We supply integrators who fit cameras, mapping scanners and cargo boxes to aircraft and sell the result under their own names.
They need a multipurpose four-rotor drone that travels folded in a car and takes their payload on site.

1. Volume: 400 a year.
2. Opposite motors 1,000 mm apart. It carries up to 5 kg and hovers for 15 minutes with that load. Full thrust is at least 1.8 times the loaded weight.
3. Ready to fly without payload, it weighs no more than 9 kg.
4. It folds without tools and goes, standing on its landing gear, into a case measuring 600 x 600 x 550 mm inside. Locks must not work loose in flight, and an unlocked arm must not drop on the user's hand.
5. Payload plates clamp to two round rails, 12 mm in diameter and 155 mm between centres. They need 220 mm of free height below, protection from rotor vibration, and 12 V at 2 A.
6. It uses our customers' 12-cell packs: 44.4 V, 10 Ah, 116 x 184 x 65 mm, 2.7 kg, with a 150 A two-pole plug. Packs are changed without tools.
7. It survives a level 3 g landing with full payload.
8. It flies in light rain.
9. A stop button on the body takes drive from all four motors. One broken wire in its circuit must not do so in flight.
10. A damaged arm can be replaced on site with hex keys.
11. We aim to pay 3,500 euros without battery.

The maker is a machining and plastics shop with a small hand-assembly crew. It has no equipment for carbon fibre, and every new mould must be justified.

---

**What the rotors and joints must carry**

1. *Flying mass.* I budget 7 kg ready to fly, so 12 kg loaded. Adding up the assemblies gives nearer 8 kg, so I size everything for 13 kg. That is 13 x 9.81 = 128 N, or 32 N per rotor in hover. The thrust target asks for 57 N per rotor; I aim for 65 N.
2. *Worst loads.* Full lift bends the arm at its fold, 178 mm from the centre, with 65 x 0.322 = 21 N m. A 3 g landing gives 13 x 9.81 x 3 = 383 N, or 96 N per leg.

**Lift from one pack**

3. *Direct drive.* Geared motors could be smaller, but would add four gearboxes. Each 575 mm propeller sits directly on a bought outrunner. Neighbouring rotors are 707 mm apart, which leaves 132 mm between tips.
   - Estimated torque is 0.85 N m in hover and 1.75 N m at 4,900 rpm and 65 N.
   - The motor gives 1.0 N m continuously and 1.8 N m at its 33 A limit, so full thrust has little reserve.
   - At 160 rpm per volt, 4,900 rpm takes 31 V before winding losses, which leaves room until the pack falls to 42 V.
4. *Endurance.* Hover takes about 1,400 W, or 32 A. Fifteen minutes uses 8 of the 10 Ah.

**Folding into the case**

5. *Arms fold down.* Folding sideways loses: pivots on one side are only 243 mm apart, while each arm reaches 328 mm from pivot to rotor, so arms would have to pass at different heights. Folded down, the pod's end hangs 366 mm below a pivot 380 mm up, 14 mm off the floor. This sets the height of the landing gear.
6. *Lift closes the joint.* The pivot lies 12 mm below the tube's axis, so lift presses the end faces together above it.
7. *A screwed sleeve locks it.* With a plain locking pin, 0.05 mm of play at a 12 mm lever becomes 1.4 mm at the rotor. Instead a fluted M38 x 1.5 sleeve draws the halves together over a cone, and sleeve and faces carry the 21 N m. A ball plunger clicks into 16 notches and an O-ring drags on the sleeve, both against loosening. A collar keeps the sleeve on the arm.
8. *The hinge has a brake.* A level arm of about 0.7 kg, centred 260 mm out, needs 0.7 x 9.81 x 0.26 = 1.8 N m. Disc springs press two plates on the lug with 840 N: 840 x 0.3 x 2 x 3.5 mm = 1.8 N m. That leaves no margin, and a trace of grease would let the arm drop: at a friction of 0.1 the brake holds only 0.6 N m. Before release it needs at least three times its torque, and the joint has no room for more springs. What has to be worked out is a slotted lug with more plates, or a catch that holds the level arm until a hand releases it.
9. *Blades fold too.* A folded arm's rotor axis is 52 mm above the floor. A rigid propeller would strike the floor, or, turned level, make the package about 750 mm wide. Each blade pulls about 1,150 N at full speed, so it turns on a steel bush held at both ends. The moulded eye sees 44 MPa at its hole; whether damp nylon bears that for life must be worked out, then spin tested.

**A frame without carbon**

10. *Phenolic laminate for plates and tubes.* Bought-in carbon would be stiffer and lighter, but the price aim decides against it.
    - The 28 x 25 mm arm tube has a section modulus of 786 mm³. Where its inner plug ends, 65 x 253 / 786 = 21 MPa.
    - Taking 7 GPa for the laminate, the rotor rises about 5 mm at full thrust. That softness is the price of the choice.
11. *Two plates, 40 mm apart.* Each arm root is screwed between them with eight M3 screws. The deck is 3 mm thick. The bottom plate is 4 mm, because the legs bend it on landing.
12. *Fixed skids.* Folding legs would add four more locks, and the case has room without them. The 20 x 18 mm struts lean 22.5°. If the skids slide freely, a strut sees 96 x 118 = 11.3 N m at its socket, and 11,300 / 270 = 42 MPa. Landing on one skid doubles that.

**Payload, pack and weather**

13. *Battery under the body.* On top it would need a hatch in the canopy. Below, it slides in from the tail between four hangers, onto a tray, and is held by three straps. The same hangers carry the rails in rubber grommets.
14. *Speed controllers in the pods.* In the body, three phase leads per motor would have to cross each hinge. Here two supply leads and one signal lead do, and a finned cover cools the controller in the rotor wash. The harness runs unbroken through a 14 mm passage, with slack in the tube for folding.
15. *Canopy with an inner seal.* A rib presses on foam round the deck and keeps rain from the hatch. The bay below is vented.
16. *Stop circuit.* Two normally closed contacts lie side by side, each with its own leads. One open lead changes nothing; pressing the button opens both and removes gate drive from all controllers. Through each arm the stop signal runs on two cores, as a break in a single one would stop that motor; the minus lead backs up the ground core. The four-core lead has plugs of 2 mm pitch. They are 9.8 mm wide and pass the hinge's 11.5 mm cable bush, where the 2.5 mm pitch used in the body would take 12.3 mm.

**How the pieces are made**

- Canopy, lower shell and two hands of blade: injection moulded. Their curved, thin shapes call for moulds; nothing else gets one.
- Plates: routed flat, with rounded inside corners.
- Arm roots, hinge sockets, sleeves, collars, plugs, pins, bushes and plain spacers: turned, then milled where needed. One plug serves both ends of the tube.
- Pods, caps, covers, hubs, hangers and leg fittings: milled from aluminium, with open pockets and drilled or sawn details.
- Tubes: sawn, some also drilled. Gasket: die cut. Foam and silicone pads: cut from sheet. Brake plates and button bracket: cut from sheet, the bracket then bent. Speed controllers and distribution board: circuit boards made to this design.
- Bought: motors, electronics modules, plugs, springs, O-rings, grommets, straps, the warning label and screws.
- Blades are paired by weight and each propeller is balanced.

**Order of assembly and service**

1. Join root and hinge socket with brake plates, springs and pin; set the drag; add O-ring and sleeve.
2. Bond plugs and tube, pin the tube, fit the collar.
3. Screw the motor to the pod; key and clamp the pod to the tube.
4. Feed the harness from the root, fit its grips, plug in the controller and close the cover.
5. Screw the arms to the bottom plate; add lamp, sockets, stop button and lower shell.
6. Fit strut sockets, battery cradle and skids.
7. Fit the distribution board and flight controller, then the deck. Stick the warning label to the canopy and fit that.
8. Fit propellers, then the battery.

To change an arm, take off the canopy, pull two plugs and undo eight M3 screws. The lower shell has access holes for those below.

**Check against the brief**

1. Volume of 400: not shown. Machine and assembly hours for 1,600 arms a year have to be worked out, and the cost of the four moulds.
2. Motor spacing 1,000 mm: met. Payload 5 kg, 15 minutes and thrust: to be tested. The calculated thrust is 260 / 128 = 2.0 times a 13 kg weight.
3. Mass: 7 kg budget, perhaps 8 kg; to be weighed.
4. Folding: met, as sleeves and blades move by hand. Case: met, at 540 x 496 x 480 mm over foam, skid plugs and canopy. Lock security: to be tested. Hinge drag: missed, as the brake has no margin; once it has one, it must be tested. The rotors turn freely when folded, so four loose foam holders for the blades, cut from sheet, come with each aircraft.
5. Rails 12 mm, 155 mm apart: met. Free height: met, 250 mm under the hanger eyes. Power: met, from a 3 A converter with a 2.5 A fuse. Vibration: to be tested.
6. Battery: met; the pack slides through 119 mm between the hangers, and straps and plug need no tools.
7. Landing: to be drop tested. The bottom plate and a one-skid landing are the weak spots. On one skid each leg puts 192 x 0.144 = 28 N m into the plate and 84 MPa into its strut; before the test both must be checked against the laminate's strength, and thickened if they fall short.
8. Light rain: to be tested. Motor windings are varnished, not sealed. The circuit boards have no protective coating yet and need one.
9. Stop button: met by the circuit, as the button's leads and the stop signal's cores in each arm are doubled. A broken throttle core still stops that arm's motor, but it is no part of the stop circuit. The button sits between two rotor discs, so a hand must come from below their plane. Moving it would not help, as the discs surround the whole body. A label beside it, on the canopy's flat side, tells users to stop the rotors by radio, and only then to press it, before they handle the aircraft. Should the radio fail, a hand must still go under turning rotors: the buyer has to be asked whether a separate radio cut-off is wanted.
10. Arm exchange: met, with 2 and 2.5 mm hex keys.
11. Price: not costed; parts, moulds and hours must be priced before release. Laminate instead of carbon, four alike arms and few moulds serve it.

The soft arms also resonate as the rotors run up: 13 N/mm and about 0.7 kg give 22 Hz, or 1,300 rpm. The controllers must pass that speed quickly on the way to hover at 3,400 rpm; that needs a test. Losing one motor loses the aircraft, as on any four-rotor machine; whether the buyer wants a parachute is still an open question.

Three things named above are not yet in the model: its hinge brake still has no margin, the foam holders for the blades are not drawn, and the circuit boards have no protective coating.

design.py (build123d, millimetres) builds the pieces and their assembly, and ends with product, the parts list, where each made piece names the folder of its shop programs. Its other words: bodies: what moves as one, the first standing still; joins: how the copies of a body hold; joints: a tree, each at 0 in the pose drawn; stops: copies that meet at the end of a range; couples: gears, screws, belts and cables; followers: pushed along until they touch; cables: drawn only; order: each copy with the way it comes from, and how far; show: about six seconds of the product at work; carries: the load of its use; yearly: how many are made in a year; spec: the ratings, loads, sizes and flows of such a product; drives: what moves each axis; tools: tool points with their payload; balances: it walks, flies, swims or balances. Part 1 of 3:

FILE: design.py
"""Folding multipurpose quadcopter: X frame, 1,000 mm wheelbase, 5 kg payload. The nose points to +y."""
import functools
import math

from build123d import *


# ---------------------------------------------------------------- layout
MOTOR_R = 500  # centre to each motor
ARM_ANGLES = (45, 135, 225, 315)  # front right, front left, rear left, rear right
PROP_ANGLES = (138, 41, 138, 41)
SPIN = (1, -1, 1, -1)  # 1: anticlockwise from above
ARM_Z = 392
BAY = 40  # between the two plates
PLATE, BOTTOM_T = 3, 4  # the plates, and the bottom one, which takes a 3 g landing; carbon would be thinner
DECK_TOP, BELLY = BAY / 2 + PLATE, -BAY / 2 - BOTTOM_T
M3, M4 = 3, 4
M3_CLEAR, M4_CLEAR, SPOT_FACE = 3.4, 4.5, 6
EDGE = 0.5  # lead-in chamfer

# ---------------------------------------------------------------- shells
# Right half of the plan, nose to tail: x, y, corner radius
PLAN = [(0, 175, 25), (33, 166.5, 120), (63.5, 155, 40), (133.5, 85, 16), (117, 0, 200), (133.5, -85, 16), (63.5, -155, 45), (0, -161, 250)]
WALL = 1.6
DRAFT = 3
SKIRT = [(-3, 0), (24, 1.4), (100, 26)]  # canopy's side: height, set in from the plan
# Roof: y, spine height, keel, crease x and height, ledge x and height, hollow of the side facet
ROOF = [(182, 26, 1.0, 66, 13, 148, 6, 0), (150, 46, 1.0, 66, 35, 143, 11, 3), (120, 61, 1.0, 66, 51, 137, 19, 5.5), (80, 76, 1.0, 66, 66, 130, 27, 5.5), (30, 86, 0.7, 66, 76, 120, 31, 4.5),
        (-25, 88, 0, 64, 78, 108, 35, 3), (-70, 84, 0, 62, 75, 98, 38, 2.5), (-110, 73, 0, 60, 65, 88, 36, 2), (-140, 55, 0, 58, 48, 80, 29, 1), (-165, 27, 0, 56, 22, 74, 12, 0)]
KEEL_W, KEEL_H = 16, 2.5  # the ridge along the nose
STEP, LEDGE, SHOULDER_SLOPE = 3.5, 6, 0.2  # where the hood meets the rear shoulders
ROOF_HALF = 165  # the roof is lofted wider than the plan
RIB_INSET, RIB_T, GASKET_W, GASKET_T, GASKET_SQUEEZE = 22, 1, 6, 5, 1.7  # rib and gasket keep rain from the hatch; the bay is vented below
SHELL_SIDE = [(-33, 9.5), (-26, 3.8), (0, 2.4)]  # lower shell: height, set in from the plan
CANOPY_SCREWS = [(sx * 46, sy * 124) for sy in (1, -1) for sx in (1, -1)]
SPACERS = [(sx * 80, sy * 43) for sy in (1, -1) for sx in (1, -1)]
SPACER_D, SPACER_PILOT, SPACER_SEAT = 6.5, (4.9, 2.9), 5  # the canopy screws' spacers stand in both plates: outside, pilot's diameter and length, hole
BOSS_D, INSERT_D, INSERT_L, CUP_D, ACCESS_D = 7, 4, 5, 7, 6.5
OPENING_PLAY = 0.4

# ---------------------------------------------------------------- plates and avionics
PLATE_INSET = 6.5
HATCH = (152, 108, 30)  # opening in the deck, through which the distribution board lifts out: across, along, corner
FLOOR_WINDOWS = [(0, 34), (44, 30), (-44, 30), (91, 26), (-91, 26)]  # lightening, down the middle of the bottom plate: y, length
PDB_AF, BOARD_T = 100, 1.6  # distribution board, across its flats
PDB_HOLES = [(sx * 36, sy * 10) for sy in (1, -1) for sx in (1, -1)]
BOARD_HOLE = 3.2
PDB_LIFT, FC_LIFT, STUD_L, STANDOFF_AF = 12, 15, 6, 5.5
PDB_TOP = -BAY / 2 + PDB_LIFT + BOARD_T
XT60_PITCH, XT60_PIN, XH_PITCH, XH_PIN, MAIN_WIRE_HOLE = 7.2, 2.7, 2.5, 0.95, 4.4  # AMASS XT60PW, JST XH, 8 AWG
PH_WAYS, PH_PITCH, PH_PIN, PH_TOP = 4, 2, 0.7, 8  # JST PH for the arms' signals, slim enough for the wire bush; the plug's top above the board
XT60_LUGS, XT60_SLOT = [(6, 6.75), (6, -6.75)], (1.7, 0.6)  # the XT60PW-F's two anchor lugs, from the middle of its pins, and their plated slots
POWER_AT, SIGNAL_AT = (42, -6), (44, 11.5)  # each arm's sockets: along the arm, beside it
FC_SOCKET_AT, STOP_SOCKET_AT, OUTLET_AT, BATTERY_PADS = (0, 44), (45.5, 0), (-45.5, 0), [(5.5, -42), (-5.5, -42)]
PLUG_GRIP = 0.04
FC = (53, 40, 16)
FC_PAD = 3
FC_Z = PDB_TOP + FC_LIFT + PLATE + FC_PAD
GPS_Y, GPS_D, GPS_H, GPS_LIFT, GPS_CIRCLE = 85, 50, 14, 20, 62
GPS_POSTS = [(GPS_CIRCLE / 2 * math.cos(math.radians(a)), GPS_CIRCLE / 2 * math.sin(math.radians(a))) for a in (90, 210, 330)]
RECEIVER, RECEIVER_Y = (22, 40, 9), -92
INLET_Y, INLET, INLET_PITCH, INLET_SCREWS, INLET_FLANGE, INLET_DEPTH = -122, (26, 14), 12, 36, 4, 14  # the battery's panel socket, 150 A
SUPPLY_Y, SUPPLY, SUPPLY_SCREWS = 135, (16, 8.5), 25  # AMASS XT60E-F panel socket, for the payload
LAMP = (32, 30, 16.5)  # the tail lamp
LAMP_Y, LAMP_SCREWS, LAMP_SCREW_Y, LAMP_TAP = -163.5, 20, (-147.5, -138), 7.5
BUTTON_AT, BUTTON_TURN = (99, -23.5), 6  # the stop button's panel face, and the way it looks: square to the shells' side
BUTTON_D, BUTTON_RISE, BUTTON_TRAVEL, BUTTON_THREAD = 38, 27, 3, 16  # the dome stands 4 proud of the shells
BUTTON_HOLE = BUTTON_THREAD + 0.2
BUTTON_TABS = [(x, y) for y in (4, -4) for x in (4.4, -4.4)]  # two contacts, each with its own pair of leads
BRACKET_W, BRACKET_T, BRACKET_FOOT, BRACKET_TOP, BRACKET_ROUND, BRACKET_SCREWS = 26, 3, 20, 14, 3, [(-14, 8), (-14, -8)]
LABEL, LABEL_AT = (20, 30, 0.3), (-60, 14)  # the warning behind the button: height, width, thickness; its middle on the canopy's flat side, from the waist and up from the rim

# ---------------------------------------------------------------- battery cradle and payload rails
BATTERY = (116, 184, 65)  # two rows of six cells on edge; it slides in level, between the hangers' ledges
BATTERY_DROP, BATTERY_PAD = 21, 2  # below the bottom plate
TRAY, TRAY_DROP = (135, 216), BATTERY_DROP + BATTERY[2] + BATTERY_PAD
STRAP_Y, STRAP_W, STRAP_T = 50, 20, 1.5
RAIL_X, RAIL_D, RAIL_WALL, RAIL_L, RAIL_DROP = 77.5, 12, 1, 260, 106
HANGER_Y, HANGER_T, HANGER_BAR, HANGER_SCREWS, HANGER_TAP = 100, 6, 8, (50, 64), 8.5
LEDGE_X = BATTERY[0] / 2 + 1.5
TRAY_SCREW_X, PAD_X, BATTERY_LEAD_X = LEDGE_X + M3, BATTERY[0] / 2 - 8, 25
GROMMET_HOLE, GROMMET_D, GROMMET_LIP, HANGER_EYE_D = 16, 19, 2, 23
RAIL_WASHER, RAIL_PIN = (13, 20, 2), (3, 20)  # a washer and a cross pin outside each hanger keep the rails from walking
RAIL_WASHER_Y = HANGER_Y + HANGER_T / 2 + GROMMET_LIP
RAIL_PIN_Y = RAIL_WASHER_Y + RAIL_WASHER[2] + RAIL_PIN[0] / 2

# ---------------------------------------------------------------- arm fold; x runs outward from the fold's face
FOLD_R = 178  # centre to the fold's face
PIVOT = (-6, -12)  # x, z of the hinge pin
PIN_D, PIN_L, PIN_THREAD, PIN_PLAY = 4, 17, 7.5, 0.05  # the hinge pin screws into the far ear
PIN_HEAD, PIN_SLOT, HEAD_BORE = (2, 3.2, 5.8), (1, 1.2), 8.2  # its head runs in the near ear: straight length, height, crown; slot's width and depth
HEAD_D = HEAD_BORE - PIN_PLAY
# The pin draws four nested disc springs to 840 N on two plates that the fork's floor keeps from turning. At a friction of 0.3 on both sides of the lug they hold
# 1.8 N m, as much as the level arm weighs and no more: a trace of grease lets it drop. Dry, it stays folded against 5 N at the pod.
BRAKE_T, BRAKE_HOLE, DISCS = 0.8, 4.2, (4.2, 8, 1.6, 0.05)  # DIN 2093 A8 as fitted: bore, outside, thickness of the four, cone
FOLD_ANGLE = 90  # downward
PASSAGE, JOINT_D, ROOT_WALL, SOCKET_WALL = 14, 36, -14, 4  # wire way, outside and end walls of both halves
LUG_W, LUG_R, LUG_UNDER, FORK_PLAY, SOCKET_FLAT = 7, 4.6, 4.7, 0.1, 2
FORK = (-LUG_W / 2 - BRAKE_T - FORK_PLAY, LUG_W / 2 + BRAKE_T)  # y of the near and the far ear
DISCS_Y = -FORK[1]
HEAD_Y = DISCS_Y - DISCS[2] - DISCS[3]
FLANGE_D, FLANGE = 50, (-28, -20)
ROOT_W, ROOT_BORE, ROOT_WAIST, ROOT_COLLAR_D, ROOT_COLLAR = 30, 26, 29, 49, 8
ROOT_ROWS, ROOT_SCREW_Y, ROOT_TAP = (-58, -38), 9, 8
ROOT_RECESS, ROOT_RECESS_D = (-25, -15), 32  # lightening, inside the flange
ROOT_SCREWS = [(x, y) for x in ROOT_ROWS for y in (ROOT_SCREW_Y, -ROOT_SCREW_Y)]
ROOT_TAIL = ROOT_ROWS[0] - ROOT_COLLAR / 2
THREAD_D, THREAD_PITCH, THREAD = 38, 1.5, (-17.5, -11)  # M38 x 1.5; it starts behind the fork's floor
THREAD_RELIEF, SLEEVE_RELIEF = (35.6, 38.4), 3  # diameters on root and sleeve, width in the sleeve
SLEEVE_D, SLEEVE, SLEEVE_NOSE_D, SLEEVE_NOSE, SLEEVE_BORE, SLEEVE_TRAVEL = 43, (-19.4, 11), 39, 6, 36.4, 21
FLUTES, FLUTE_D, FLUTE_DEPTH = 16, 6, 0.8
CATCH_R, CATCH_L, CATCH_BALL, CATCH_STROKE, NOTCH = 20.5, 9, 2.5, 0.8, 0.95  # ball plunger in the flange, and the depth of its notches: 0.4 N m a click
CATCH_X = SLEEVE[0] - CATCH_STROKE / 2  # set by its slot to the locked sleeve, which seats on its cone and not on the flange
ORING, ORING_X, GROOVE_W = (29.5, 1.5), 8.2, 2  # greased, 12% squeeze under the sleeve's lip in its last turn; the thread passes 2 clear of it
CONE = (4, 6)  # the seat that the sleeve presses on
SOCKET_D, SOCKET_END, SPIGOT_D, SOCKET_PIN_X, SPRING_PIN_L = 32, 43, 30.4, 20, 5
TUBE_X = 11  # where the tube starts
SLEEVE_LIP, LIP_MOUTH, LIP_LEAD = SOCKET_D + 0.15, 33, 1.4  # the lip's bore and its 17 degree lead-in for the O-ring
SLEEVE_CONE = [(CONE[0] - (SLEEVE_BORE - JOINT_D) / 2, SLEEVE_BORE), (CONE[1] - (LIP_MOUTH - SOCKET_D) / 2, LIP_MOUTH)]
SLEEVE_CONE += [(SLEEVE_CONE[1][0] + LIP_LEAD, SLEEVE_LIP)]
COLLAR_D, COLLAR_L, COLLAR_NOSE, COLLAR_SCREW_X = 33.5, 12.5, 6.5, 47.5
COLLAR_X = SLEEVE[1] + SLEEVE_TRAVEL
COLLAR_SEAT = (SOCKET_END - COLLAR_X + 0.2, SPIGOT_D + 0.1)  # depth, diameter
TUBE_D, TUBE_BORE, GLUE = 28, 25, 0.1  # bore and glue line
TUBE_SEAT, PLUG_D = TUBE_D + 2 * GLUE, TUBE_BORE - GLUE
PLUG_BORE, PLUG_BAND, PLUG_BAND_BORE = 23, 7, PASSAGE  # the screws end inside the band, clear of the leads
WIRE_BUSH = (11.5, 17, 3, 1)  # bore, flange, length, flange thickness
RUBBER_GRIP = 0.5
SLACK_X, SLACK_R, SLACK_PITCH, SLACK_TURNS = 90, 7.5, 56, 2  # the harness is 35 longer than its way, and the fold takes 25: pushed in from the root, it lays itself along the tube's wall

# ---------------------------------------------------------------- motor pod; x runs outward from the motor's axis
POD_D, POD_FLARE, POD_FACE = 76, 40, -41
POD_TOP, POD_WALL, POD_ROOF, POD_PORT, PORT_WALL = 14, 1.6, 2.5, 16, 2.5
ARM_LEADS = [(2.1, 2.2, 3.4), (-2.1, 2.2, 3.4), (0, -2.4, 2.6)]  # y, z and diameter of plus, minus and signal
GRIP_FLANGE, GRIP_SLIT = 1.2, 0.2
CLAMP_D, CLAMP_GAP, EAR_X, EAR_Y, EAR_D, EAR_H, EAR_BLEND = 33, 0.5, (-76, -56.5), 17, 7, 6.5, 3
CLAMP_END = EAR_X[0] - EAR_D / 2
CLAMP_SCREWS = [(x, y) for x in EAR_X for y in (EAR_Y, -EAR_Y)]
CAP_NOTCH, CAP_SCREW_X, CAP_WINDOW = (-72.5, 24), -62, (10, 13)
KEY_D, KEY_L, KEY_THREAD, KEY_HEAD, KEY_SEAT = 4, 4, 5, (7, 3), (8, 0.3)  # a shoulder screw in reamed holes of pod and tube sets the motor upright within 0.2 degrees
TUBE_L = MOTOR_R + POD_FACE - FOLD_R - TUBE_X
PLUG_SCREW_X = COLLAR_SCREW_X - TUBE_X
PLUG_L = PLUG_SCREW_X + POD_FACE - CAP_SCREW_X
COVER_SCREWS = [(sx * 24, sy * 24) for sx in (1, -1) for sy in (1, -1)]
COVER_T, COVER_TAP, FINS, FIN_T, FIN_PITCH, FIN_H, FIN_L = 1.6, 8.5, 7, 1.5, 5.7, 3.5, 50
PEDESTAL, PEDESTAL_X, PAD_T, PAD_SQUEEZE = (18, 40, 2), 11, 1, 0.2  # under the transistors
ESC_LIFT = PEDESTAL[2] + PAD_T - PAD_SQUEEZE
ESC_CORNERS, ESC_HOLES = [(34.5, 7), (29.3, 19.5), (22.3, 19.5)], [(4, 29.5), (4, -29.5)]  # an eighth of the outline, notched for the cover's bosses
# Every lead plugs in on the side away from where it enters the pod, so that the cover drops 30 and is then unplugged
ESC_SUPPLY, ESC_SIGNAL, ESC_PHASES = [(14, 24.5), (14, -24.5)], (30.5, 0), [(24, 8), (24, 0), (24, -8)]
PLUS_PIN, MINUS_PIN, PHASE_PIN = 4, 5, 3.5  # bullet contacts; their sizes key the poles
BULLET_H, BULLET_CUP, BULLET_HOLE = 7.5, 3.5, 2.4  # socket above the board, plug above the socket, hole in the board
VENT_R, PHASE_GROMMET, GROMMET_RECESS, DRAIN_AT = 25, (3, 5, 8, 1.5), 10, (-31, 0)  # the grommet's bore, hole, flange and panel
PHASE_PORTS = [(VENT_R * math.cos(math.radians(a)), VENT_R * math.sin(math.radians(a))) for a in (160, 180, 200)]  # across the pod from their pads, so that the cover can drop
MOTOR_D, MOTOR_H, MOTOR_CIRCLE, MOTOR_TAP, SEAT_D, PILOT_D, PILOT_H = 68, 30, 32, 6, 28, 6, 3  # 6010 outrunner
STATOR_D, STACK, TEETH, POLES, POST_D, POST_H = 60, (9, 19), 24, 28, 22, 21
BEARING, BEARING_Z = (8, 16, 5), (2.5, 16)  # 688
MOTOR_KV, MOTOR_AMPS, MOTOR_RPM = 160, 33, 4900  # rpm a volt of the winding, and the current and speed that the controller allows

# ---------------------------------------------------------------- propeller
BOLT_R, HUB_SCREW_R, EYE_R, NECK_T, NECK_ANGLE, BLADE_FOLD = 22, 10, 8.5, 4.5, 7, 85
EYE_T, EYE_FRONT = 8, 6.2  # the eye is a boss, thin on its unloaded side: 44 MPa at its hole at full speed, so that it bears twice the blade's pull
HUB_T, HUB_BLOCK, STRAP_TOP, RECESS_W, RECESS_DEPTH = 6.5, 13.2, 5, 12, 2  # heights
BUSH_SEAT_D, BUSH_SEAT, BLADE_HOLE = 8, 1.5, 8.2  # the bush stands in hub and strap, and carries the blade's pull of 1,150 N in double shear
WASHER_BORE, WASHER_D, WASHER_T, END_PLAY = 8.4, 14, 1, 0.3
WAVE, WAVE_GROOVE = (10.6, 13.8, 2), (10.2, 14.2)  # wave spring as fitted, and its groove; its 60 N hold three times the blade's own weight
WAVE_SINK = WAVE[2] - END_PLAY
HUB_GAP, BLADE_Z, PILOT_HOLE = END_PLAY + EYE_T + 2 * WASHER_T, END_PLAY + WASHER_T + EYE_T / 2, PILOT_D + 0.05
BUSH_D, BUSH_L, BUSH_BORE = BUSH_SEAT_D - 0.03, HUB_GAP + 2 * BUSH_SEAT, 4.1  # the bolt tightens on it, not on the blade
# Two blades lift 32 N at 3,400 rpm, a loaded hover, and 65 N at 4,900 rpm and 1.75 N m.
# Blade: radius, leading edge, trailing edge, pitch angle, thickness, edge thickness
BLADE = [(34, 10, -10, 0, NECK_T, NECK_T), (41, 11, -13.5, 5, 4.4, 3.5), (50, 13.3, -21.3, 13, 4.4, 2.1), (62, 14, -31.3, 19, 4.3, 1.2), (75, 14, -34.5, 21, 4.3, 1), (100, 13.5, -32, 20, 4.1, 0.9),
         (150, 12.5, -25.5, 14.5, 3.5, 0.9), (210, 11.5, -18, 10.5, 2.7, 0.9), (287.5, 10.5, -9.5, 7.5, 1.8, 0.9)]
CAMBER = 0.04

# ---------------------------------------------------------------- landing gear
TRACK, STRUT_Y = 500, 65
LEAN = 22.5
LEG_D, LEG_WALL, CLAMP_PLAY, SLIT = 20, 1, 0.05, 1  # wall, play and slit
SKID_L, FOAM_D, FOAM_L, FOAM_Y, FOAM_GRIP = 490, 40, 160, 87, 2
FITTING_D = 24
TEE_L, TEE_H, TEE_EAR, TEE_EAR_Z, TEE_SCREW = 38, 32, 8, (10.5, 20), (15, 14.5)
SIGHT_D, SIGHT_Z = 2.5, 12.5  # the hole in which the strut's end shows
SOCKET_L, SOCKET_STOP, SOCKET_HOLE, SOCKET_FOOT, SOCKET_RIB, PINCH_Y, PINCH_Z = 68, 23, 18, 12, (13, 18), 14.2, (50, 62)
SAW_D, SAW_AT = 40, (29, 50)  # the slitting saw's run-out
FOOT_SCREWS, FOOT_TAP = [(19, 0), (-6, 14.5), (-6, -14.5)], 9.2  # inboard, sideways
FOOT = [(26, 5), (12, 6.5), (7.5, 19.5), (-12.2, 19.5)]  # half of the socket's foot
LEG_DROP = ARM_Z + BELLY - FOAM_D / 2
SOCKET_X = TRACK / 2 - LEG_DROP * math.tan(math.radians(LEAN))
STRUT_L = round(LEG_DROP / math.cos(math.radians(LEAN)) - SOCKET_STOP - LEG_D / 2 - 0.4)

UP = (Align.CENTER, Align.CENTER, Align.MIN)
DOWN = (Align.CENTER, Align.CENTER, Align.MAX)


# ================================================================ shared sketches
def half_section(points):
    """Half section of a turned piece along x, from (x, diameter) pairs."""
    with BuildSketch() as section:
        with BuildLine():
            Polyline([(x, d / 2) for x, d in points], close=True)
        make_face()
    return section.sketch


def upright_section(points):
    """Half section of a turned piece along z, from (z, diameter) pairs."""
    with BuildSketch(Plane.XZ) as section:
        with BuildLine():
            Polyline([(d / 2, z) for z, d in points], close=True)
        make_face()
    return section.sketch


def near(sketch, points, within=1.5):
    """The sketch's corners that lie at these points."""
    return [v for v in sketch.vertices() if any(math.dist((v.X, v.Y), p) < within for p in points)]


def resampled(rows, count):
    """Rows at even steps of their first column, on curves through the given ones that never overshoot."""
    rates = [[(v - u) / (b[0] - a[0]) for u, v in zip(a, b)] for a, b in zip(rows, rows[1:])]
    slopes = [rates[0], *([2 * p * q / (p + q) if p * q > 0 else 0 for p, q in zip(a, b)] for a, b in zip(rates, rates[1:])), rates[-1]]
    out = []
    for i in range(count):
        s = rows[0][0] + (rows[-1][0] - rows[0][0]) * i / (count - 1)
        k = min(range(len(rates)), key=lambda j: abs(s - rows[j][0]) + abs(s - rows[j + 1][0]) - abs(rows[j + 1][0] - rows[j][0]))
        h = rows[k + 1][0] - rows[k][0]
        t = (s - rows[k][0]) / h
        out.append([(1 + 2 * t) * (1 - t) ** 2 * a + t * (1 - t) ** 2 * h * p + t * t * (3 - 2 * t) * b + t * t * (t - 1) * h * q for a, b, p, q in zip(rows[k], rows[k + 1], slopes[k], slopes[k + 1])])
    return out


def plan(inset, z=0):
    """The body's outline, set in by inset, at height z."""
    ring = PLAN + [(-x, y, r) for x, y, r in PLAN[-2:0:-1]]
    corners = []
    for before, (x, y, r), after in zip(ring[-1:] + ring, ring, ring[1:] + ring):
        a, b = Vector(x - before[0], y - before[1]).normalized(), Vector(after[0] - x, after[1] - y).normalized()
        inward = Vector(a.Y + b.Y, -a.X - b.X) / (1 + a.dot(b))
        corners.append((x + inward.X * inset, y + inward.Y * inset, max(r + math.copysign(inset, a.cross(b).Z), 3)))
    with BuildSketch(Plane.XY.offset(z)) as outline:
        Polygon(*[c[:2] for c in reversed(corners)], align=None)
        for x, y, r in corners:
            fillet(near(outline, [(x, y)], 0.01), r)
    return outline.sketch


# ================================================================ places
BODY = Pos(0, 0, ARM_Z)
ARMS = [Rot(0, 0, a) for a in ARM_ANGLES]
FOLDS = [arm * Pos(FOLD_R, 0, 0) for arm in ARMS]
BUTTON = Pos(*BUTTON_AT) * Rot(0, 0, BUTTON_TURN)
LEGS = [Rot(0, 0, turn) * Pos(0, y) for turn in (0, 180) for y in (STRUT_Y, -STRUT_Y)]
HANGERS = [Rot(0, 0, turn) * Pos(0, y) for turn in (0, 180) for y in (HANGER_Y, -HANGER_Y)]


def spots(places, points):
    """Where these points of each place lie in the body's plan."""
    return [tuple((place * Pos(*p)).position)[:2] for place in places for p in points]


ROOT_HOLES = spots(FOLDS, ROOT_SCREWS)
FOOT_HOLES = spots(LEGS, [(SOCKET_X - u, y) for u, y in FOOT_SCREWS])
HANGER_HOLES = spots(HANGERS, [(x, 0) for x in HANGER_SCREWS])
TRAY_HOLES = spots(HANGERS, [(TRAY_SCREW_X, 0)])
BRACKET_HOLES = spots([BUTTON], BRACKET_SCREWS)
GPS_HOLES = spots([Pos(0, GPS_Y)], GPS_POSTS)
PANEL_SOCKETS = [(INLET_Y, INLET, INLET_SCREWS), (SUPPLY_Y, SUPPLY, SUPPLY_SCREWS)]
PANEL_HOLES = [(s * screws / 2, y) for y, _, screws in PANEL_SOCKETS for s in (1, -1)]
LAMP_HOLES = [(s * LAMP_SCREWS / 2, y) for y in LAMP_SCREW_Y for s in (1, -1)]
POWER_SOCKETS = [arm * Pos(*POWER_AT) for arm in ARMS]
SIGNAL_SOCKETS = [arm * Pos(*SIGNAL_AT) * Rot(0, 0, 90) for arm in ARMS]
FC_SOCKET, STOP_SOCKET, OUTLET = Pos(*FC_SOCKET_AT), Pos(*STOP_SOCKET_AT) * Rot(0, 0, 90), Pos(*OUTLET_AT) * Rot(0, 0, 90)
ESC_SOCKET = Pos(*ESC_SIGNAL) * Rot(0, 0, 90)
XT60_PINS = [(0, XT60_PITCH / 2), (0, -XT60_PITCH / 2)]  # plus, minus


def pin_row(ways, pitch=XH_PITCH):
    return [((k - (ways - 1) / 2) * pitch, 0) for k in range(ways)]


ARM_SIGNAL_PINS = pin_row(PH_WAYS, PH_PITCH)  # RUN twice, throttle, ground


# ================================================================ canopy and lower shell
def roof_points(row):
    """Right half of a roof section: crown, side facet, step, ledge, shoulder."""
    y, spine, keel, cx, ch, lx, lh, hollow = row
    crown = [(cx * t, spine - (spine - ch - keel * KEEL_H) * (0.6 * keel * t + (1 - 0.6 * keel) * t * t) - keel * KEEL_H * (1 - math.exp(-3 * cx * t / KEEL_W))) for t in (0, 0.08, 0.2, 0.45, 0.72)]
    foot = (lx - 1.5, lh + STEP)
    middle = ((cx + foot[0]) / 2, (ch + foot[1]) / 2 - hollow)
    return [*crown, (cx, ch), middle, foot, (lx, lh), (lx + LEDGE, lh), (lx + LEDGE + 1, lh - 1.2), (ROOF_HALF, lh - 1.2 - SHOULDER_SLOPE * (ROOF_HALF - lx - LEDGE))]


def roof(wall):
    """All that lies under the roof, or under its inner face."""
    rows = resampled(ROOF, 19)
    lines = [roof_points(row) for row in rows]
    sections = []
    for k, line in enumerate(lines):
        a, b = max(k - 1, 0), min(k + 1, len(rows) - 1)
        ends = [(-line[1][0], line[1][1]), *line, (line[-1][0] + 1, line[-1][1])]
        points = []
        for i, (x, z) in enumerate(line):
            p, q = (Vector(ends[j + 1][0] - ends[j][0], ends[j + 1][1] - ends[j][1]).normalized() for j in (i, i + 1))
            rise = math.hypot(1, (lines[b][i][1] - lines[a][i][1]) / (rows[b][0] - rows[a][0]))
            inward = Vector(p.Y + q.Y, -(p.X + q.X) * rise) * (wall / (1 + p.dot(q)))
            points.append(Vector(x + inward.X, rows[k][0], z + inward.Y))
        edges = [Edge.make_line((-ROOF_HALF, rows[k][0], -30), (ROOF_HALF, rows[k][0], -30))]
        for side in (1, -1):
            half = [Vector(side * p.X, p.Y, p.Z) for p in points] + [Vector(side * ROOF_HALF, rows[k][0], -30)]
            edges += [Edge.make_spline(half[:6]), Edge.make_spline(half[5:8]), *(Edge.make_line(p, q) for p, q in zip(half[7:], half[8:]))]
        sections.append(Wire(edges))
    return Solid.make_loft(sections)


@functools.cache
def canopy_skin(wall=0):
    """The canopy as a solid, or with wall the room inside it."""
    rim = SKIRT[0][0] - bool(wall)
    with BuildPart() as skin:
        loft([plan(inset + wall, rim if z == SKIRT[0][0] else z) for z, inset in SKIRT], ruled=True)
        add(roof(wall), mode=Mode.INTERSECT)
    return skin.part


def canopy_fittings():
    """The sealing rib and four screw bosses, standing from the deck up through the roof"""
    start, top, lean = DECK_TOP + GASKET_T - GASKET_SQUEEZE, 80, math.tan(math.radians(0.6))
    grow = (top - start) * lean
    with BuildPart() as fittings:
        loft([plan(RIB_INSET - RIB_T / 2, start), plan(RIB_INSET - RIB_T / 2 - grow, top)], ruled=True)
        loft([plan(RIB_INSET + RIB_T / 2, start), plan(RIB_INSET + RIB_T / 2 + grow, top)], ruled=True, mode=Mode.SUBTRACT)
        with Locations([(x, y, DECK_TOP) for x, y in CANOPY_SCREWS]):
            Cone(BOSS_D / 2, BOSS_D / 2 + grow, top - DECK_TOP, align=UP)
            Cone(INSERT_D / 2 - 0.2, INSERT_D / 2 - 0.2 - grow, top - DECK_TOP, align=UP, mode=Mode.SUBTRACT)
            Cylinder(INSERT_D / 2, INSERT_L + 1, align=UP, mode=Mode.SUBTRACT)  # for a heat-set insert
    return fittings.part


def seam_openings(side):
    """Notches for the arm roots and the stop button, open toward the other shell. side: 1 the canopy, -1 the lower shell."""
    with BuildPart() as openings:
        for place, d in [(fold * Pos(FLANGE[0] - 4, 0), FLANGE_D) for fold in FOLDS] + [(BUTTON * Pos(10, 0), BUTTON_D)]:
            r = d / 2 + OPENING_PLAY
            with BuildSketch(Plane(place * Plane.YZ.location)):
                with BuildLine():
                    ThreePointArc((-r, side), (0, side * r), (r, side))
                    Polyline((r, side), (r + 0.6, -side * 10), (-r - 0.6, -side * 10), (-r, side))
                make_face()
            extrude(amount=18, dir=(place * Pos(1, 0)).position - place.position)
    return openings.part


@functools.cache
def canopy_room():
    with BuildPart() as room:
        add(canopy_skin(WALL))
        add(canopy_fittings(), mode=Mode.SUBTRACT)
    return room.part


def make_canopy():
    with BuildPart() as canopy:
        add(canopy_skin())
        add(canopy_room(), mode=Mode.SUBTRACT)
        add(seam_openings(1), mode=Mode.SUBTRACT)
    return canopy.part


@functools.cache
def shell_skin(wall=0):
    """The lower shell as a solid, or with wall the room inside it."""
    (floor, a), (knee, b), (rim, c) = SHELL_SIDE
    levels = [(floor + wall, a + 0.5 * wall), (knee + 0.3 * wall, b + wall), (rim + bool(wall), c + wall - 0.05 * bool(wall))]
    with BuildPart() as skin:
        loft([plan(inset, z) for z, inset in levels], ruled=True)
    return skin.part


@functools.cache
def shell_room():
    """The room inside, less eight cups that reach up to the bottom plate"""
    with BuildPart() as room:
        add(shell_skin(WALL))
        with Locations([(x, y, BELLY) for x, y in CANOPY_SCREWS + SPACERS]):
            Cone(CUP_D / 2 + 2, CUP_D / 2 + 1.6, 12, align=DOWN, mode=Mode.SUBTRACT)
    return room.part


def shell_windows():
    """What is open from below: screw cups, and ways for strut sockets, hangers, both plugs and the arms' screws"""
    floor = SHELL_SIDE[0][0]
    with BuildPart() as windows:
        with Locations([(x, y, BELLY - WALL) for x, y in CANOPY_SCREWS + SPACERS]):
            Cone(CUP_D / 2 + 0.35, CUP_D / 2, 11, align=DOWN)
            Cylinder(M3_CLEAR / 2, WALL + 0.5, align=UP)
        with BuildSketch(Plane.XY.offset(floor - 1)):
            with Locations([leg * Pos(SOCKET_X, 0) for leg in LEGS]):
                Polygon((-27, -8.5), (-11, -22), (30, -22), (30, 22), (-11, 22), (-27, 8.5), align=None)
        extrude(amount=9, taper=DRAFT)
        with BuildSketch(Plane.XY.offset(floor - 1)):
            with Locations([hanger * Pos(sum(HANGER_SCREWS) / 2, 0) for hanger in HANGERS]):
                RectangleRounded(HANGER_SCREWS[1] - HANGER_SCREWS[0] + 11, HANGER_T + 2.5, 1)
            for y, size, _ in PANEL_SOCKETS:
                with Locations((0, y)):
                    RectangleRounded(size[0] + 2, size[1] + 2, 1.5)
        extrude(amount=WALL + 2, taper=DRAFT)
        with Locations([(x, y, floor - 1) for x, y in ROOT_HOLES]):
            Cone(ACCESS_D / 2 + 0.1, ACCESS_D / 2, WALL + 2, align=UP)
    return windows.part


def lamp_notch():
    with BuildPart() as notch:
        with BuildSketch(Plane.XZ.offset(-LAMP_Y)):
            with Locations((0, -BAY / 2 - OPENING_PLAY)):
                Trapezoid(LAMP[0] + 3.4, 25, 90 - DRAFT, rotation=180, align=(Align.CENTER, Align.MAX))
        extrude(amount=-14)
    return notch.part


def make_lower_shell():
    with BuildPart() as shell:
        add(shell_skin())
        for hollow in (shell_room(), shell_windows(), seam_openings(-1), lamp_notch()):
            add(hollow, mode=Mode.SUBTRACT)
    return shell.part


def make_canopy_gasket():
    with BuildPart() as gasket:
        extrude(plan(RIB_INSET - GASKET_W / 2), GASKET_T)
        extrude(plan(RIB_INSET + GASKET_W / 2), GASKET_T, mode=Mode.SUBTRACT)
    return gasket.part


def make_bottom_plate():
    with BuildPart() as plate:
        with BuildSketch():
            add(plan(PLATE_INSET))
            with Locations(ROOT_HOLES + SPACERS + HANGER_HOLES + PDB_HOLES + BRACKET_HOLES + PANEL_HOLES + LAMP_HOLES):
                Circle(M3_CLEAR / 2, mode=Mode.SUBTRACT)
            with Locations(CANOPY_SCREWS):
                Circle(SPACER_SEAT / 2, mode=Mode.SUBTRACT)
            with Locations(FOOT_HOLES):
                Circle(M4_CLEAR / 2, mode=Mode.SUBTRACT)
            for y, size, _ in PANEL_SOCKETS:
                with Locations((0, y)):
                    RectangleRounded(size[0] + 1, size[1] + 1, 2, mode=Mode.SUBTRACT)
            for y, length in FLOOR_WINDOWS:
                with Locations((0, y)):
                    RectangleRounded(54, length, 10, mode=Mode.SUBTRACT)
            with GridLocations(118, 0, 2, 1):
                RectangleRounded(24, 54, 10, mode=Mode.SUBTRACT)
        extrude(amount=BOTTOM_T)
    return plate.part


def make_top_deck():
    with BuildPart() as deck:
        with BuildSketch():
            add(plan(PLATE_INSET))
            with BuildSketch(mode=Mode.SUBTRACT) as hatch:
                Rectangle(*HATCH[:2])
                chamfer(hatch.vertices(), HATCH[2])
                fillet(hatch.vertices(), 25)
            with GridLocations(92, 176, 2, 2):  # lightening
                RectangleRounded(26, 46, 10, mode=Mode.SUBTRACT)
            with Locations((0, GPS_Y + 2)):
                Circle(20, mode=Mode.SUBTRACT)
            with Locations((0, 133), (0, -124)):
                SlotOverall(54, 16, mode=Mode.SUBTRACT)
            with Locations(ROOT_HOLES + SPACERS + GPS_HOLES):
                Circle(M3_CLEAR / 2, mode=Mode.SUBTRACT)
            with Locations(CANOPY_SCREWS):
                Circle(SPACER_SEAT / 2, mode=Mode.SUBTRACT)
        extrude(amount=PLATE)
    return deck.part


def make_plain_spacer():
    """Its pilots stand in the two plates, so that it stays when the canopy's screw is out."""
    pilot, length = SPACER_PILOT
    low = [(-length, BOARD_HOLE), (-length, pilot - 0.6), (0.3 - length, pilot), (0, pilot), (0, SPACER_D)]
    with BuildPart() as spacer:
        revolve(upright_section(low + [(BAY - z, d) for z, d in reversed(low)]), Axis.Z)
    return spacer.part


def make_controller_plate():
    with BuildPart() as plate:
        with BuildSketch() as outline:
            Rectangle(FC[0] + 3, FC[1] + 2)
            Rectangle(2 * PDB_HOLES[0][0] + 10, 2 * PDB_HOLES[0][1] + 10)
            fillet(outline.vertices(), 2.8)
            with Locations(PDB_HOLES):
                Circle(M3_CLEAR / 2, mode=Mode.SUBTRACT)
        extrude(amount=PLATE)
    return plate.part


def make_antenna_plate():
    with BuildPart() as plate:
        with BuildSketch() as outline:
            Circle(GPS_D / 2)
            with PolarLocations(GPS_CIRCLE / 2 - 5, len(GPS_POSTS), 90):
                SlotCenterToCenter(10, 10)
            fillet([v for v in outline.vertices() if abs(math.hypot(v.X, v.Y) - GPS_D / 2) < 0.01 and min(math.dist((v.X, v.Y), p) for p in GPS_POSTS) < 10], 3)
            with Locations(GPS_POSTS):
                Circle(M3_CLEAR / 2, mode=Mode.SUBTRACT)
        extrude(amount=PLATE)
    return plate.part


def make_battery_tray():
    with BuildPart() as tray:
        with BuildSketch():
            RectangleRounded(*TRAY, 5)
            with GridLocations(PAD_X, 60, 2, 3):  # lightening
                RectangleRounded(36, 50, 10, mode=Mode.SUBTRACT)
            with GridLocations(0, BATTERY[1] + STRAP_T, 1, 2):
                SlotCenterToCenter(STRAP_W, 4, mode=Mode.SUBTRACT)
            with GridLocations(BATTERY[0] + STRAP_T, 2 * STRAP_Y, 2, 2):
                SlotCenterToCenter(STRAP_W, 4, rotation=90, mode=Mode.SUBTRACT)
            with Locations(TRAY_HOLES):
                Circle(M3_CLEAR / 2, mode=Mode.SUBTRACT)
        extrude(amount=PLATE)
    return tray.part


def make_pad(length, width, thickness):
    with BuildPart() as pad:
        with BuildSketch():
            RectangleRounded(length, width, 3)
        extrude(amount=thickness)
    return pad.part


def make_battery_pad():
    return make_pad(14, BATTERY[1] - 10, BATTERY_PAD)


def make_controller_pad():
    return make_pad(FC[0] - 3, FC[1] - 4, FC_PAD)


def make_thermal_pad():
    return make_pad(*PEDESTAL[:2], PAD_T)


def make_hanger():
    """Origin on the body's centre line, under the bottom plate; it hangs toward -z."""
    (inner, outer), bar_in, bar_out = HANGER_SCREWS, RAIL_X - HANGER_BAR / 2, RAIL_X + HANGER_BAR / 2
    with BuildPart() as hanger:
        with BuildSketch(Plane.XZ) as side:
            with BuildLine():
                Polyline((inner - 4, 0), (inner - 4, -12), (outer - 2, -14), (bar_in, -25), (bar_in, HANGER_BAR - TRAY_DROP), (LEDGE_X, HANGER_BAR - TRAY_DROP), (LEDGE_X, -TRAY_DROP), (bar_in, -TRAY_DROP),
                         (bar_in, -RAIL_DROP), (bar_out, -RAIL_DROP), (bar_out, -22), (outer + 4, -12), (outer + 4, 0), close=True)
            make_face()
            with Locations((RAIL_X, -RAIL_DROP)):
                Circle(HANGER_EYE_D / 2)
            fillet([v for v in side.vertices() if -RAIL_DROP + 5 < v.Y < -5 and v.X > LEDGE_X + 1], 3)
            with Locations((RAIL_X, -RAIL_DROP)):
                Circle(GROMMET_HOLE / 2, mode=Mode.SUBTRACT)
        extrude(amount=HANGER_T / 2, both=True)
        with Locations([(x, 0, 0) for x in HANGER_SCREWS]):
            Cylinder(M3 / 2, HANGER_TAP, align=DOWN, mode=Mode.SUBTRACT)
        with Locations((TRAY_SCREW_X, 0, -TRAY_DROP)):
            Cylinder(M3 / 2, HANGER_BAR, align=UP, mode=Mode.SUBTRACT)
    return hanger.part


def make_button_bracket():
    """Origin at the button's panel face, on its axis, which is x."""
    with BuildPart() as bracket:
        with BuildSketch(Plane.XZ) as side:
            with BuildLine():
                Polyline((0, BRACKET_TOP), (0, -BAY / 2), (-BRACKET_FOOT, -BAY / 2), (-BRACKET_FOOT, BRACKET_T - BAY / 2), (-BRACKET_T, BRACKET_T - BAY / 2), (-BRACKET_T, BRACKET_TOP), close=True)
            make_face()
            fillet(near(side, [(-BRACKET_T, BRACKET_T - BAY / 2)], 0.1), BRACKET_T)
            fillet(near(side, [(0, -BAY / 2)], 0.1), 2 * BRACKET_T)
        extrude(amount=BRACKET_W / 2, both=True)
        fillet(bracket.edges().filter_by(Axis.X).group_by(Axis.Z)[-1] + bracket.edges().filter_by(Axis.Z).group_by(Axis.X)[0], BRACKET_ROUND)
        with BuildSketch(Plane.YZ):
            Circle(BUTTON_HOLE / 2)
        extrude(amount=-BRACKET_T, mode=Mode.SUBTRACT)
        with Locations([(x, y, -BAY / 2) for x, y in BRACKET_SCREWS]):
            Cylinder(M3_CLEAR / 2, BRACKET_T, align=UP, mode=Mode.SUBTRACT)
    return bracket.part


# ================================================================ arm fold
def make_arm_root():
    (back, front), tail, relief = FLANGE, ROOT_TAIL, THREAD_RELIEF[0]
    collars = [p for x in ROOT_ROWS for p in ((x - ROOT_COLLAR / 2, ROOT_WAIST), (x - ROOT_COLLAR / 2, ROOT_COLLAR_D), (x + ROOT_COLLAR / 2, ROOT_COLLAR_D), (x + ROOT_COLLAR / 2, ROOT_WAIST))]
    nose = [(front, relief), (THREAD[0], relief), (THREAD[0], THREAD_D), (THREAD[1] - 1, THREAD_D), (THREAD[1], JOINT_D), (-EDGE, JOINT_D), (0, JOINT_D - 2 * EDGE)]
    recess = [(ROOT_RECESS[1], ROOT_BORE), (ROOT_RECESS[1], ROOT_RECESS_D), (ROOT_RECESS[0], ROOT_RECESS_D), (ROOT_RECESS[0], ROOT_BORE)]
    bore = [(0, PASSAGE + 2), (-1, PASSAGE), (ROOT_WALL + 0.3, PASSAGE), (ROOT_WALL, PASSAGE + 0.6), (ROOT_WALL, ROOT_BORE), *recess, (tail + EDGE, ROOT_BORE), (tail, ROOT_BORE + 2 * EDGE)]
    round_r = JOINT_D / 2 + PIVOT[1]
    with BuildPart() as root:
        revolve(half_section([*collars[1:], (back, ROOT_WAIST), (back, FLANGE_D), (front - 1, FLANGE_D), (front, FLANGE_D - 2), *nose, *bore]), Axis.X)
        with BuildSketch(Plane.YZ.offset(back)):  # flats for the two plates
            Circle(FLANGE_D)
            Rectangle(ROOT_W, BAY, mode=Mode.SUBTRACT)
        extrude(amount=tail - back, mode=Mode.SUBTRACT)
        with Locations([(x, y, s * (BAY - ROOT_TAP) / 2) for x, y in ROOT_SCREWS for s in (1, -1)]):
            Cylinder(M3 / 2, ROOT_TAP, mode=Mode.SUBTRACT)
        with Locations((PIVOT[0] - LUG_UNDER, FORK[0], 0)):  # the fork; its floor is the folded stop
            Box(20, FORK[1] - FORK[0], THREAD_D, align=(Align.MIN, Align.MIN, Align.MAX), mode=Mode.SUBTRACT)
        with BuildSketch(Plane.XZ):  # rounded about the pin, so that the socket swings past
            with Locations(PIVOT):
                Rectangle(2 * round_r, 2 * round_r, align=(Align.MIN, Align.MAX))
                Circle(round_r, mode=Mode.SUBTRACT)
        extrude(amount=JOINT_D / 2, both=True, mode=Mode.SUBTRACT)
        with Locations(Plane.XZ * Pos(*PIVOT)):  # for the pin's thread and its head
            Cylinder(M4 / 2, JOINT_D / 2, align=DOWN, mode=Mode.SUBTRACT)
            Cylinder(HEAD_BORE / 2, JOINT_D / 2, align=UP, mode=Mode.SUBTRACT)
        with BuildSketch(Plane.YZ.offset(front)):  # for the sleeve's catch
            with Locations((CATCH_R, 0)):
                Circle(M4 / 2)
        extrude(amount=back - front, mode=Mode.SUBTRACT)
    return root.part


def make_hinge_socket():
    under, bore = PIVOT[1] - LUG_UNDER, TUBE_SEAT
    groove = [(ORING_X - GROOVE_W / 2, SOCKET_D), (ORING_X - GROOVE_W / 2, ORING[0]), (ORING_X + GROOVE_W / 2, ORING[0]), (ORING_X + GROOVE_W / 2, SOCKET_D)]
    outside = [(0, JOINT_D), (CONE[0], JOINT_D), (CONE[1], SOCKET_D), *groove, (COLLAR_X, SOCKET_D), (COLLAR_X, SPIGOT_D), (SOCKET_END - 0.3, SPIGOT_D), (SOCKET_END, SPIGOT_D - 0.6)]
    inside = [(SOCKET_END, bore + 0.6), (SOCKET_END - 0.3, bore), (TUBE_X, bore), (TUBE_X, PLUG_BORE), (SOCKET_WALL, PLUG_BORE), (SOCKET_WALL, PASSAGE + 0.6), (SOCKET_WALL - 0.3, PASSAGE), (0, PASSAGE)]
    with BuildPart() as socket:
        revolve(half_section(outside + inside), Axis.X)
        with Locations((SOCKET_FLAT, 0, under)):  # clears the root's thread when folded
            Box(10, JOINT_D, 5, align=(Align.MAX, Align.CENTER, Align.MAX), mode=Mode.SUBTRACT)
        with BuildSketch(Plane.XZ):  # the lug
            with Locations((PIVOT[0] + 0.3, under + LUG_R)):
                Circle(LUG_R)
                Rectangle(-PIVOT[0] - 0.3, 2 * LUG_R, align=(Align.MIN, Align.CENTER))
            with Locations(PIVOT):
                Circle((PIN_D + PIN_PLAY) / 2, mode=Mode.SUBTRACT)
        extrude(amount=LUG_W / 2, both=True)
        with Locations((SOCKET_PIN_X, 0, 0)):
            Cylinder(PIN_D / 2, SOCKET_D, align=UP, mode=Mode.SUBTRACT)
    return socket.part


def make_hinge_pin():
    """z = 0 under the head. It is set by the arm's drag, and locked in its thread."""
    (straight, high, crown), (wide, deep) = PIN_HEAD, PIN_SLOT
    with BuildPart() as pin:
        revolve(upright_section([(-PIN_L, 0), (-PIN_L, PIN_D - 2 * EDGE), (EDGE - PIN_L, PIN_D), (0, PIN_D), (0, HEAD_D - 0.6), (0.3, HEAD_D), (straight, HEAD_D), (high, crown), (high, 0)]), Axis.Z)
        with Locations((0, 0, high)):
            Box(HEAD_BORE, wide, deep, align=DOWN, mode=Mode.SUBTRACT)
    return pin.part


def make_brake_plate():
    """Origin on the pin; its square tail lies on the fork's floor."""
    with BuildPart() as plate:
        with BuildSketch() as outline:
            Circle(LUG_R)
            Rectangle(LUG_UNDER, 2 * LUG_R, align=(Align.MAX, Align.CENTER))
            fillet(outline.vertices().group_by(Axis.X)[0], EDGE)
            Circle(BRAKE_HOLE / 2, mode=Mode.SUBTRACT)
        extrude(amount=BRAKE_T)
    return plate.part


def make_lock_sleeve():
    (start, end), relief = SLEEVE, THREAD_RELIEF[1]
    outside = [(start, SLEEVE_D - 0.6), (start + 0.3, SLEEVE_D), (end - SLEEVE_NOSE, SLEEVE_D), (end, SLEEVE_NOSE_D)]
    inside = [(end, SLEEVE_LIP), *SLEEVE_CONE[::-1], (THREAD[1] + SLEEVE_RELIEF, SLEEVE_BORE), (THREAD[1] + SLEEVE_RELIEF, relief), (THREAD[1], relief), (THREAD[1], THREAD_D), (start, THREAD_D)]
    with BuildPart() as sleeve:
        revolve(half_section(outside + inside), Axis.X)
        with BuildSketch(Plane.YZ.offset(start)):
            with PolarLocations((SLEEVE_D + FLUTE_D) / 2 - FLUTE_DEPTH, FLUTES, 180 / FLUTES):
                Circle(FLUTE_D / 2)
        extrude(amount=end - start, mode=Mode.SUBTRACT)
        with Locations(Plane.YZ.offset(start)):  # vee notches for the catch, one on each land
            with PolarLocations(CATCH_R, FLUTES):
                Box(6, NOTCH * math.sqrt(2), NOTCH * math.sqrt(2), rotation=(45, 0, 0), mode=Mode.SUBTRACT)
    return sleeve.part


def make_stop_collar():
    end, (depth, seat), bore = COLLAR_L + COLLAR_NOSE, COLLAR_SEAT, TUBE_SEAT
    outside = [(0, COLLAR_D), (COLLAR_L - EDGE, COLLAR_D), (COLLAR_L, COLLAR_D - 2 * EDGE), (COLLAR_L, SPIGOT_D), (end - EDGE, SPIGOT_D), (end, SPIGOT_D - 2 * EDGE)]
    inside = [(end, bore), (depth, bore), (depth, seat), (0.3, seat), (0, seat + 0.6)]
    with BuildPart() as collar:
        revolve(half_section(outside + inside), Axis.X)
        with Locations((COLLAR_SCREW_X - COLLAR_X, 0, 0)):
            Cylinder(M3_CLEAR / 2, COLLAR_D, align=UP, mode=Mode.SUBTRACT)
    return collar.part


def make_crush_plug():
    """One plug for both ends of the tube; the band inside carries the screws' threads."""
    d, band = PLUG_D, (PLUG_SCREW_X - PLUG_BAND / 2, PLUG_SCREW_X + PLUG_BAND / 2)
    outside = [(0, d - 0.6), (0.3, d), (PLUG_L - 0.3, d), (PLUG_L, d - 0.6)]
    inside = [(PLUG_L, PLUG_BORE), (band[1], PLUG_BORE), (band[1], PLUG_BAND_BORE + 2), (band[1] - 1, PLUG_BAND_BORE), (band[0] + 1, PLUG_BAND_BORE), (band[0], PLUG_BAND_BORE + 2), (band[0], PLUG_BORE), (0, PLUG_BORE)]
    with BuildPart() as plug:
        revolve(half_section(outside + inside), Axis.X)
        with Locations((SOCKET_PIN_X - TUBE_X, 0, 0)):
            Cylinder(PIN_D / 2, d, align=UP, mode=Mode.SUBTRACT)
        with Locations((PLUG_SCREW_X, 0, 0)):
            Cylinder(M3 / 2, 2 * d, mode=Mode.SUBTRACT)
    return plug.part


def make_tube(d, bore, length):
    with BuildPart() as tube:
        with BuildSketch():
            Circle(d / 2)
            Circle(bore / 2, mode=Mode.SUBTRACT)
        extrude(amount=length)
    return tube.part


KEY_X = TUBE_L + CAP_SCREW_X - POD_FACE
TUBE_HOLES = [(SOCKET_PIN_X - TUBE_X, PIN_D), (PLUG_SCREW_X, M3_CLEAR), (KEY_X, M3_CLEAR)]


def make_arm_tube():
    with BuildPart() as tube:
        with BuildSketch(Plane.YZ):
            Circle(TUBE_D / 2)
            Circle(TUBE_BORE / 2, mode=Mode.SUBTRACT)
        extrude(amount=TUBE_L)
        for x, d in TUBE_HOLES:
            with Locations((x, 0, 0)):
                Cylinder(d / 2, TUBE_D, align=UP, mode=Mode.SUBTRACT)
        with Locations((KEY_X, 0, 0)):  # for the pod's key screw
            Cylinder(KEY_D / 2, TUBE_D, align=DOWN, mode=Mode.SUBTRACT)
    return tube.part


def make_strut():
    return make_tube(LEG_D, LEG_D - 2 * LEG_WALL, STRUT_L)


def make_skid():
    return make_tube(LEG_D, LEG_D - 2 * LEG_WALL, SKID_L)


def make_payload_rail():
    with BuildPart() as rail:
        add(make_tube(RAIL_D, RAIL_D - 2 * RAIL_WALL, RAIL_L))
        with Locations([(0, 0, RAIL_L / 2 + s * RAIL_PIN_Y) for s in (1, -1)]):
            Cylinder(RAIL_PIN[0] / 2, 2 * RAIL_D, rotation=(90, 0, 0), mode=Mode.SUBTRACT)
    return rail.part

def make_foam_sleeve():
    return make_tube(FOAM_D, LEG_D - FOAM_GRIP, FOAM_L)


# ================================================================ motor pod
def pod_plan(inset=0):
    """The round pod, flaring into the clamp."""
    with BuildSketch() as outline:
        Circle(POD_D / 2 - inset)
        with Locations((EAR_X[0], 0)):
            Rectangle(-EAR_X[0], CLAMP_D - 2 * inset, align=(Align.MIN, Align.CENTER))
        fillet([v for v in outline.vertices() if POD_FACE < v.X < 0], POD_FLARE + inset)
    return outline.sketch


def clamp_plan(outline):
    """An outline with the four ears of the clamp, blended into its sides."""
    reach, rise = EAR_D / 2 + EAR_BLEND, CLAMP_D / 2 + EAR_BLEND - EAR_Y
    run = math.sqrt(reach ** 2 - rise ** 2)
    with BuildSketch() as ears:
        for x, way in ((EAR_X[0], 1), (EAR_X[1], -1), (EAR_X[1], 1)):
            with Locations((x + way * run / 2, 0)):
                Rectangle(run, 2 * EAR_Y + EAR_D * rise / reach)
            with Locations([(x + way * run, s * (EAR_Y + rise)) for s in (1, -1)]):
                Circle(EAR_BLEND, mode=Mode.SUBTRACT)
        with Locations([(x, 0) for x in EAR_X]):
            SlotCenterToCenter(2 * EAR_Y, EAR_D, rotation=90)
        add(outline)
    return ears.sketch


def clamp_section(side):
    """Half of the tube clamp, across the arm. side: 1 the cap, -1 the cradle."""
    with BuildSketch(Plane.YZ.offset(POD_FACE)) as section:
        Circle(CLAMP_D / 2)
        Rectangle(2 * EAR_Y + EAR_D + 4, 2 * EAR_H)
        fillet([v for v in section.vertices() if abs(v.X) < CLAMP_D / 2 and abs(abs(v.Y) - EAR_H) < 0.01], 4.5)
        Circle((TUBE_D + CLAMP_PLAY) / 2, mode=Mode.SUBTRACT)
        with Locations((0, side * (CLAMP_GAP - CLAMP_D / 2))):
            Rectangle(2 * CLAMP_D, CLAMP_D, mode=Mode.SUBTRACT)
    return section.sketch


def pod_body_plan():
    with BuildSketch() as outline:
        add(pod_plan())
        with Locations((POD_FACE, 0)):
            Rectangle(POD_D, POD_D, align=(Align.MAX, Align.CENTER), mode=Mode.SUBTRACT)
    return outline.sketch


def make_motor_pod():
    under = -CLAMP_D / 2
    with BuildPart() as pod:
        extrude(clamp_section(-1), CLAMP_END - POD_FACE)
        extrude(clamp_plan(pod_plan()), CLAMP_D, both=True, mode=Mode.INTERSECT)
        extrude(Pos(0, 0, under) * pod_body_plan(), POD_TOP - under)
        with BuildSketch(Plane.XY.offset(under)) as room:  # for the speed controller
            add(pod_plan(POD_WALL))
            with Locations((POD_FACE + PORT_WALL, 0)):
                Rectangle(POD_D, POD_D, align=(Align.MAX, Align.CENTER), mode=Mode.SUBTRACT)
            with Locations(COVER_SCREWS):
                Circle(3.5, mode=Mode.SUBTRACT)
            fillet([v for v in room.vertices() if v.X < POD_FACE + PORT_WALL + 0.1 or min(math.dist((v.X, v.Y), p) for p in COVER_SCREWS) < 3.6], 4.5)
        extrude(amount=POD_TOP - POD_ROOF - under, mode=Mode.SUBTRACT)
        with BuildSketch(Plane.YZ.offset(POD_FACE)):  # wire port
            Circle(POD_PORT / 2)
        extrude(amount=3, mode=Mode.SUBTRACT)
        with BuildSketch(Plane.XY.offset(POD_TOP)):  # motor screws and phase leads
            with PolarLocations(MOTOR_CIRCLE / 2, 4, 45):
                Circle(M3_CLEAR / 2)
            with Locations(PHASE_PORTS):
                Circle(PHASE_GROMMET[1] / 2)
        extrude(amount=-POD_ROOF, mode=Mode.SUBTRACT)
        with Locations([(x, y, POD_TOP - PHASE_GROMMET[3]) for x, y in PHASE_PORTS]):  # the roof, thinned for the grommets
            Cylinder(GROMMET_RECESS / 2, POD_ROOF, align=DOWN, mode=Mode.SUBTRACT)
        with Locations([(x, y, under) for x, y in COVER_SCREWS]):
            Cylinder(M3 / 2, COVER_TAP, align=UP, mode=Mode.SUBTRACT)
        with Locations([(x, y, -EAR_H) for x, y in CLAMP_SCREWS]):
            Cylinder(M3_CLEAR / 2, EAR_H, align=UP, mode=Mode.SUBTRACT)
            Cylinder(SPOT_FACE / 2, CLAMP_D, align=DOWN, mode=Mode.SUBTRACT)  # spot faces
        with Locations((CAP_SCREW_X, 0, under)):  # for the key screw
            Cylinder(KEY_D / 2, -under, align=UP, mode=Mode.SUBTRACT)
            Cylinder(KEY_SEAT[0] / 2, KEY_SEAT[1], align=UP, mode=Mode.SUBTRACT)
    return pod.part


def make_clamp_cap():
    with BuildSketch() as neck:
        with Locations((EAR_X[0], 0)):
            Rectangle(POD_FACE - EAR_X[0], CLAMP_D, align=(Align.MIN, Align.CENTER))
    with BuildPart() as cap:
        extrude(clamp_section(1), CLAMP_END - POD_FACE)
        extrude(clamp_plan(neck.sketch), CLAMP_D, mode=Mode.INTERSECT)
        with BuildSketch():
            with Locations((CAP_NOTCH[0], 0)):
                RectangleRounded(40, CAP_NOTCH[1], 3.5, align=(Align.MAX, Align.CENTER))
            with Locations(CLAMP_SCREWS):
                Circle(M3 / 2)
            with Locations((CAP_SCREW_X, 0)):
                RectangleRounded(*CAP_WINDOW, 3)
        extrude(amount=CLAMP_D, mode=Mode.SUBTRACT)
    return cap.part


def make_pod_cover():
    """Heat sink of the speed controller; z = 0 lies on the pod's rim."""
    with BuildPart() as cover:
        extrude(pod_body_plan(), -COVER_T)
        with BuildSketch(Plane.XY.offset(-COVER_T)):
            with GridLocations(0, FIN_PITCH, 1, FINS):
                SlotOverall(FIN_L, FIN_T)
        extrude(amount=-FIN_H)
        with BuildSketch():
            with Locations((PEDESTAL_X, 0)):
                RectangleRounded(*PEDESTAL[:2], 3)
        extrude(amount=PEDESTAL[2])
        with Locations(ESC_HOLES):
            Cylinder(3, ESC_LIFT, align=UP)
            Cylinder(M3 / 2, 4 * ESC_LIFT, mode=Mode.SUBTRACT)
        with Locations(COVER_SCREWS + [DRAIN_AT]):
            Cylinder(M3_CLEAR / 2, COVER_T, align=DOWN, mode=Mode.SUBTRACT)
    return cover.part


# ================================================================ boards
def octagon(across, diagonal):
    """Corners of a board that is so wide across its axes and across its diagonals."""
    a, b = across / 2, diagonal / math.sqrt(2) - across / 2
    return [(a, -b), (a, b), (b, a), (-b, a), (-a, b), (-a, -b), (-b, -a), (b, -a)]


def controller_outline():
    quarter = ESC_CORNERS + [(y, x) for x, y in reversed(ESC_CORNERS)]
    return [(round(x, 2), round(y, 2)) for x, y in spots([Rot(0, 0, a) for a in range(0, 360, 90)], quarter)]


def make_speed_controller():
    with BuildPart() as board:
        with BuildSketch():
            Polygon(*controller_outline(), align=None)
            for points, d in ((ESC_HOLES, BOARD_HOLE), (ESC_SUPPLY + ESC_PHASES, BULLET_HOLE), (spots([ESC_SOCKET], ARM_SIGNAL_PINS), PH_PIN)):
                with Locations(points):
                    Circle(d / 2, mode=Mode.SUBTRACT)
        extrude(amount=BOARD_T)
    return board.part


def make_distribution_board():
    signal_pins = spots([FC_SOCKET], pin_row(8)) + spots([STOP_SOCKET], pin_row(4)) + spots([OUTLET], pin_row(2))
    power_pins = spots(POWER_SOCKETS, XT60_PINS)
    with BuildPart() as board:
        with BuildSketch():
            Polygon(*octagon(PDB_AF, PDB_AF), align=None)
            for points, d in ((PDB_HOLES, BOARD_HOLE), (BATTERY_PADS, MAIN_WIRE_HOLE), (power_pins, XT60_PIN), (signal_pins, XH_PIN), (spots(SIGNAL_SOCKETS, ARM_SIGNAL_PINS), PH_PIN)):
                with Locations(points):
                    Circle(d / 2, mode=Mode.SUBTRACT)
            with Locations([at * Pos(*lug) for at in POWER_SOCKETS for lug in XT60_LUGS]):
                SlotOverall(*XT60_SLOT, mode=Mode.SUBTRACT)
        extrude(amount=BOARD_T)
    return board.part
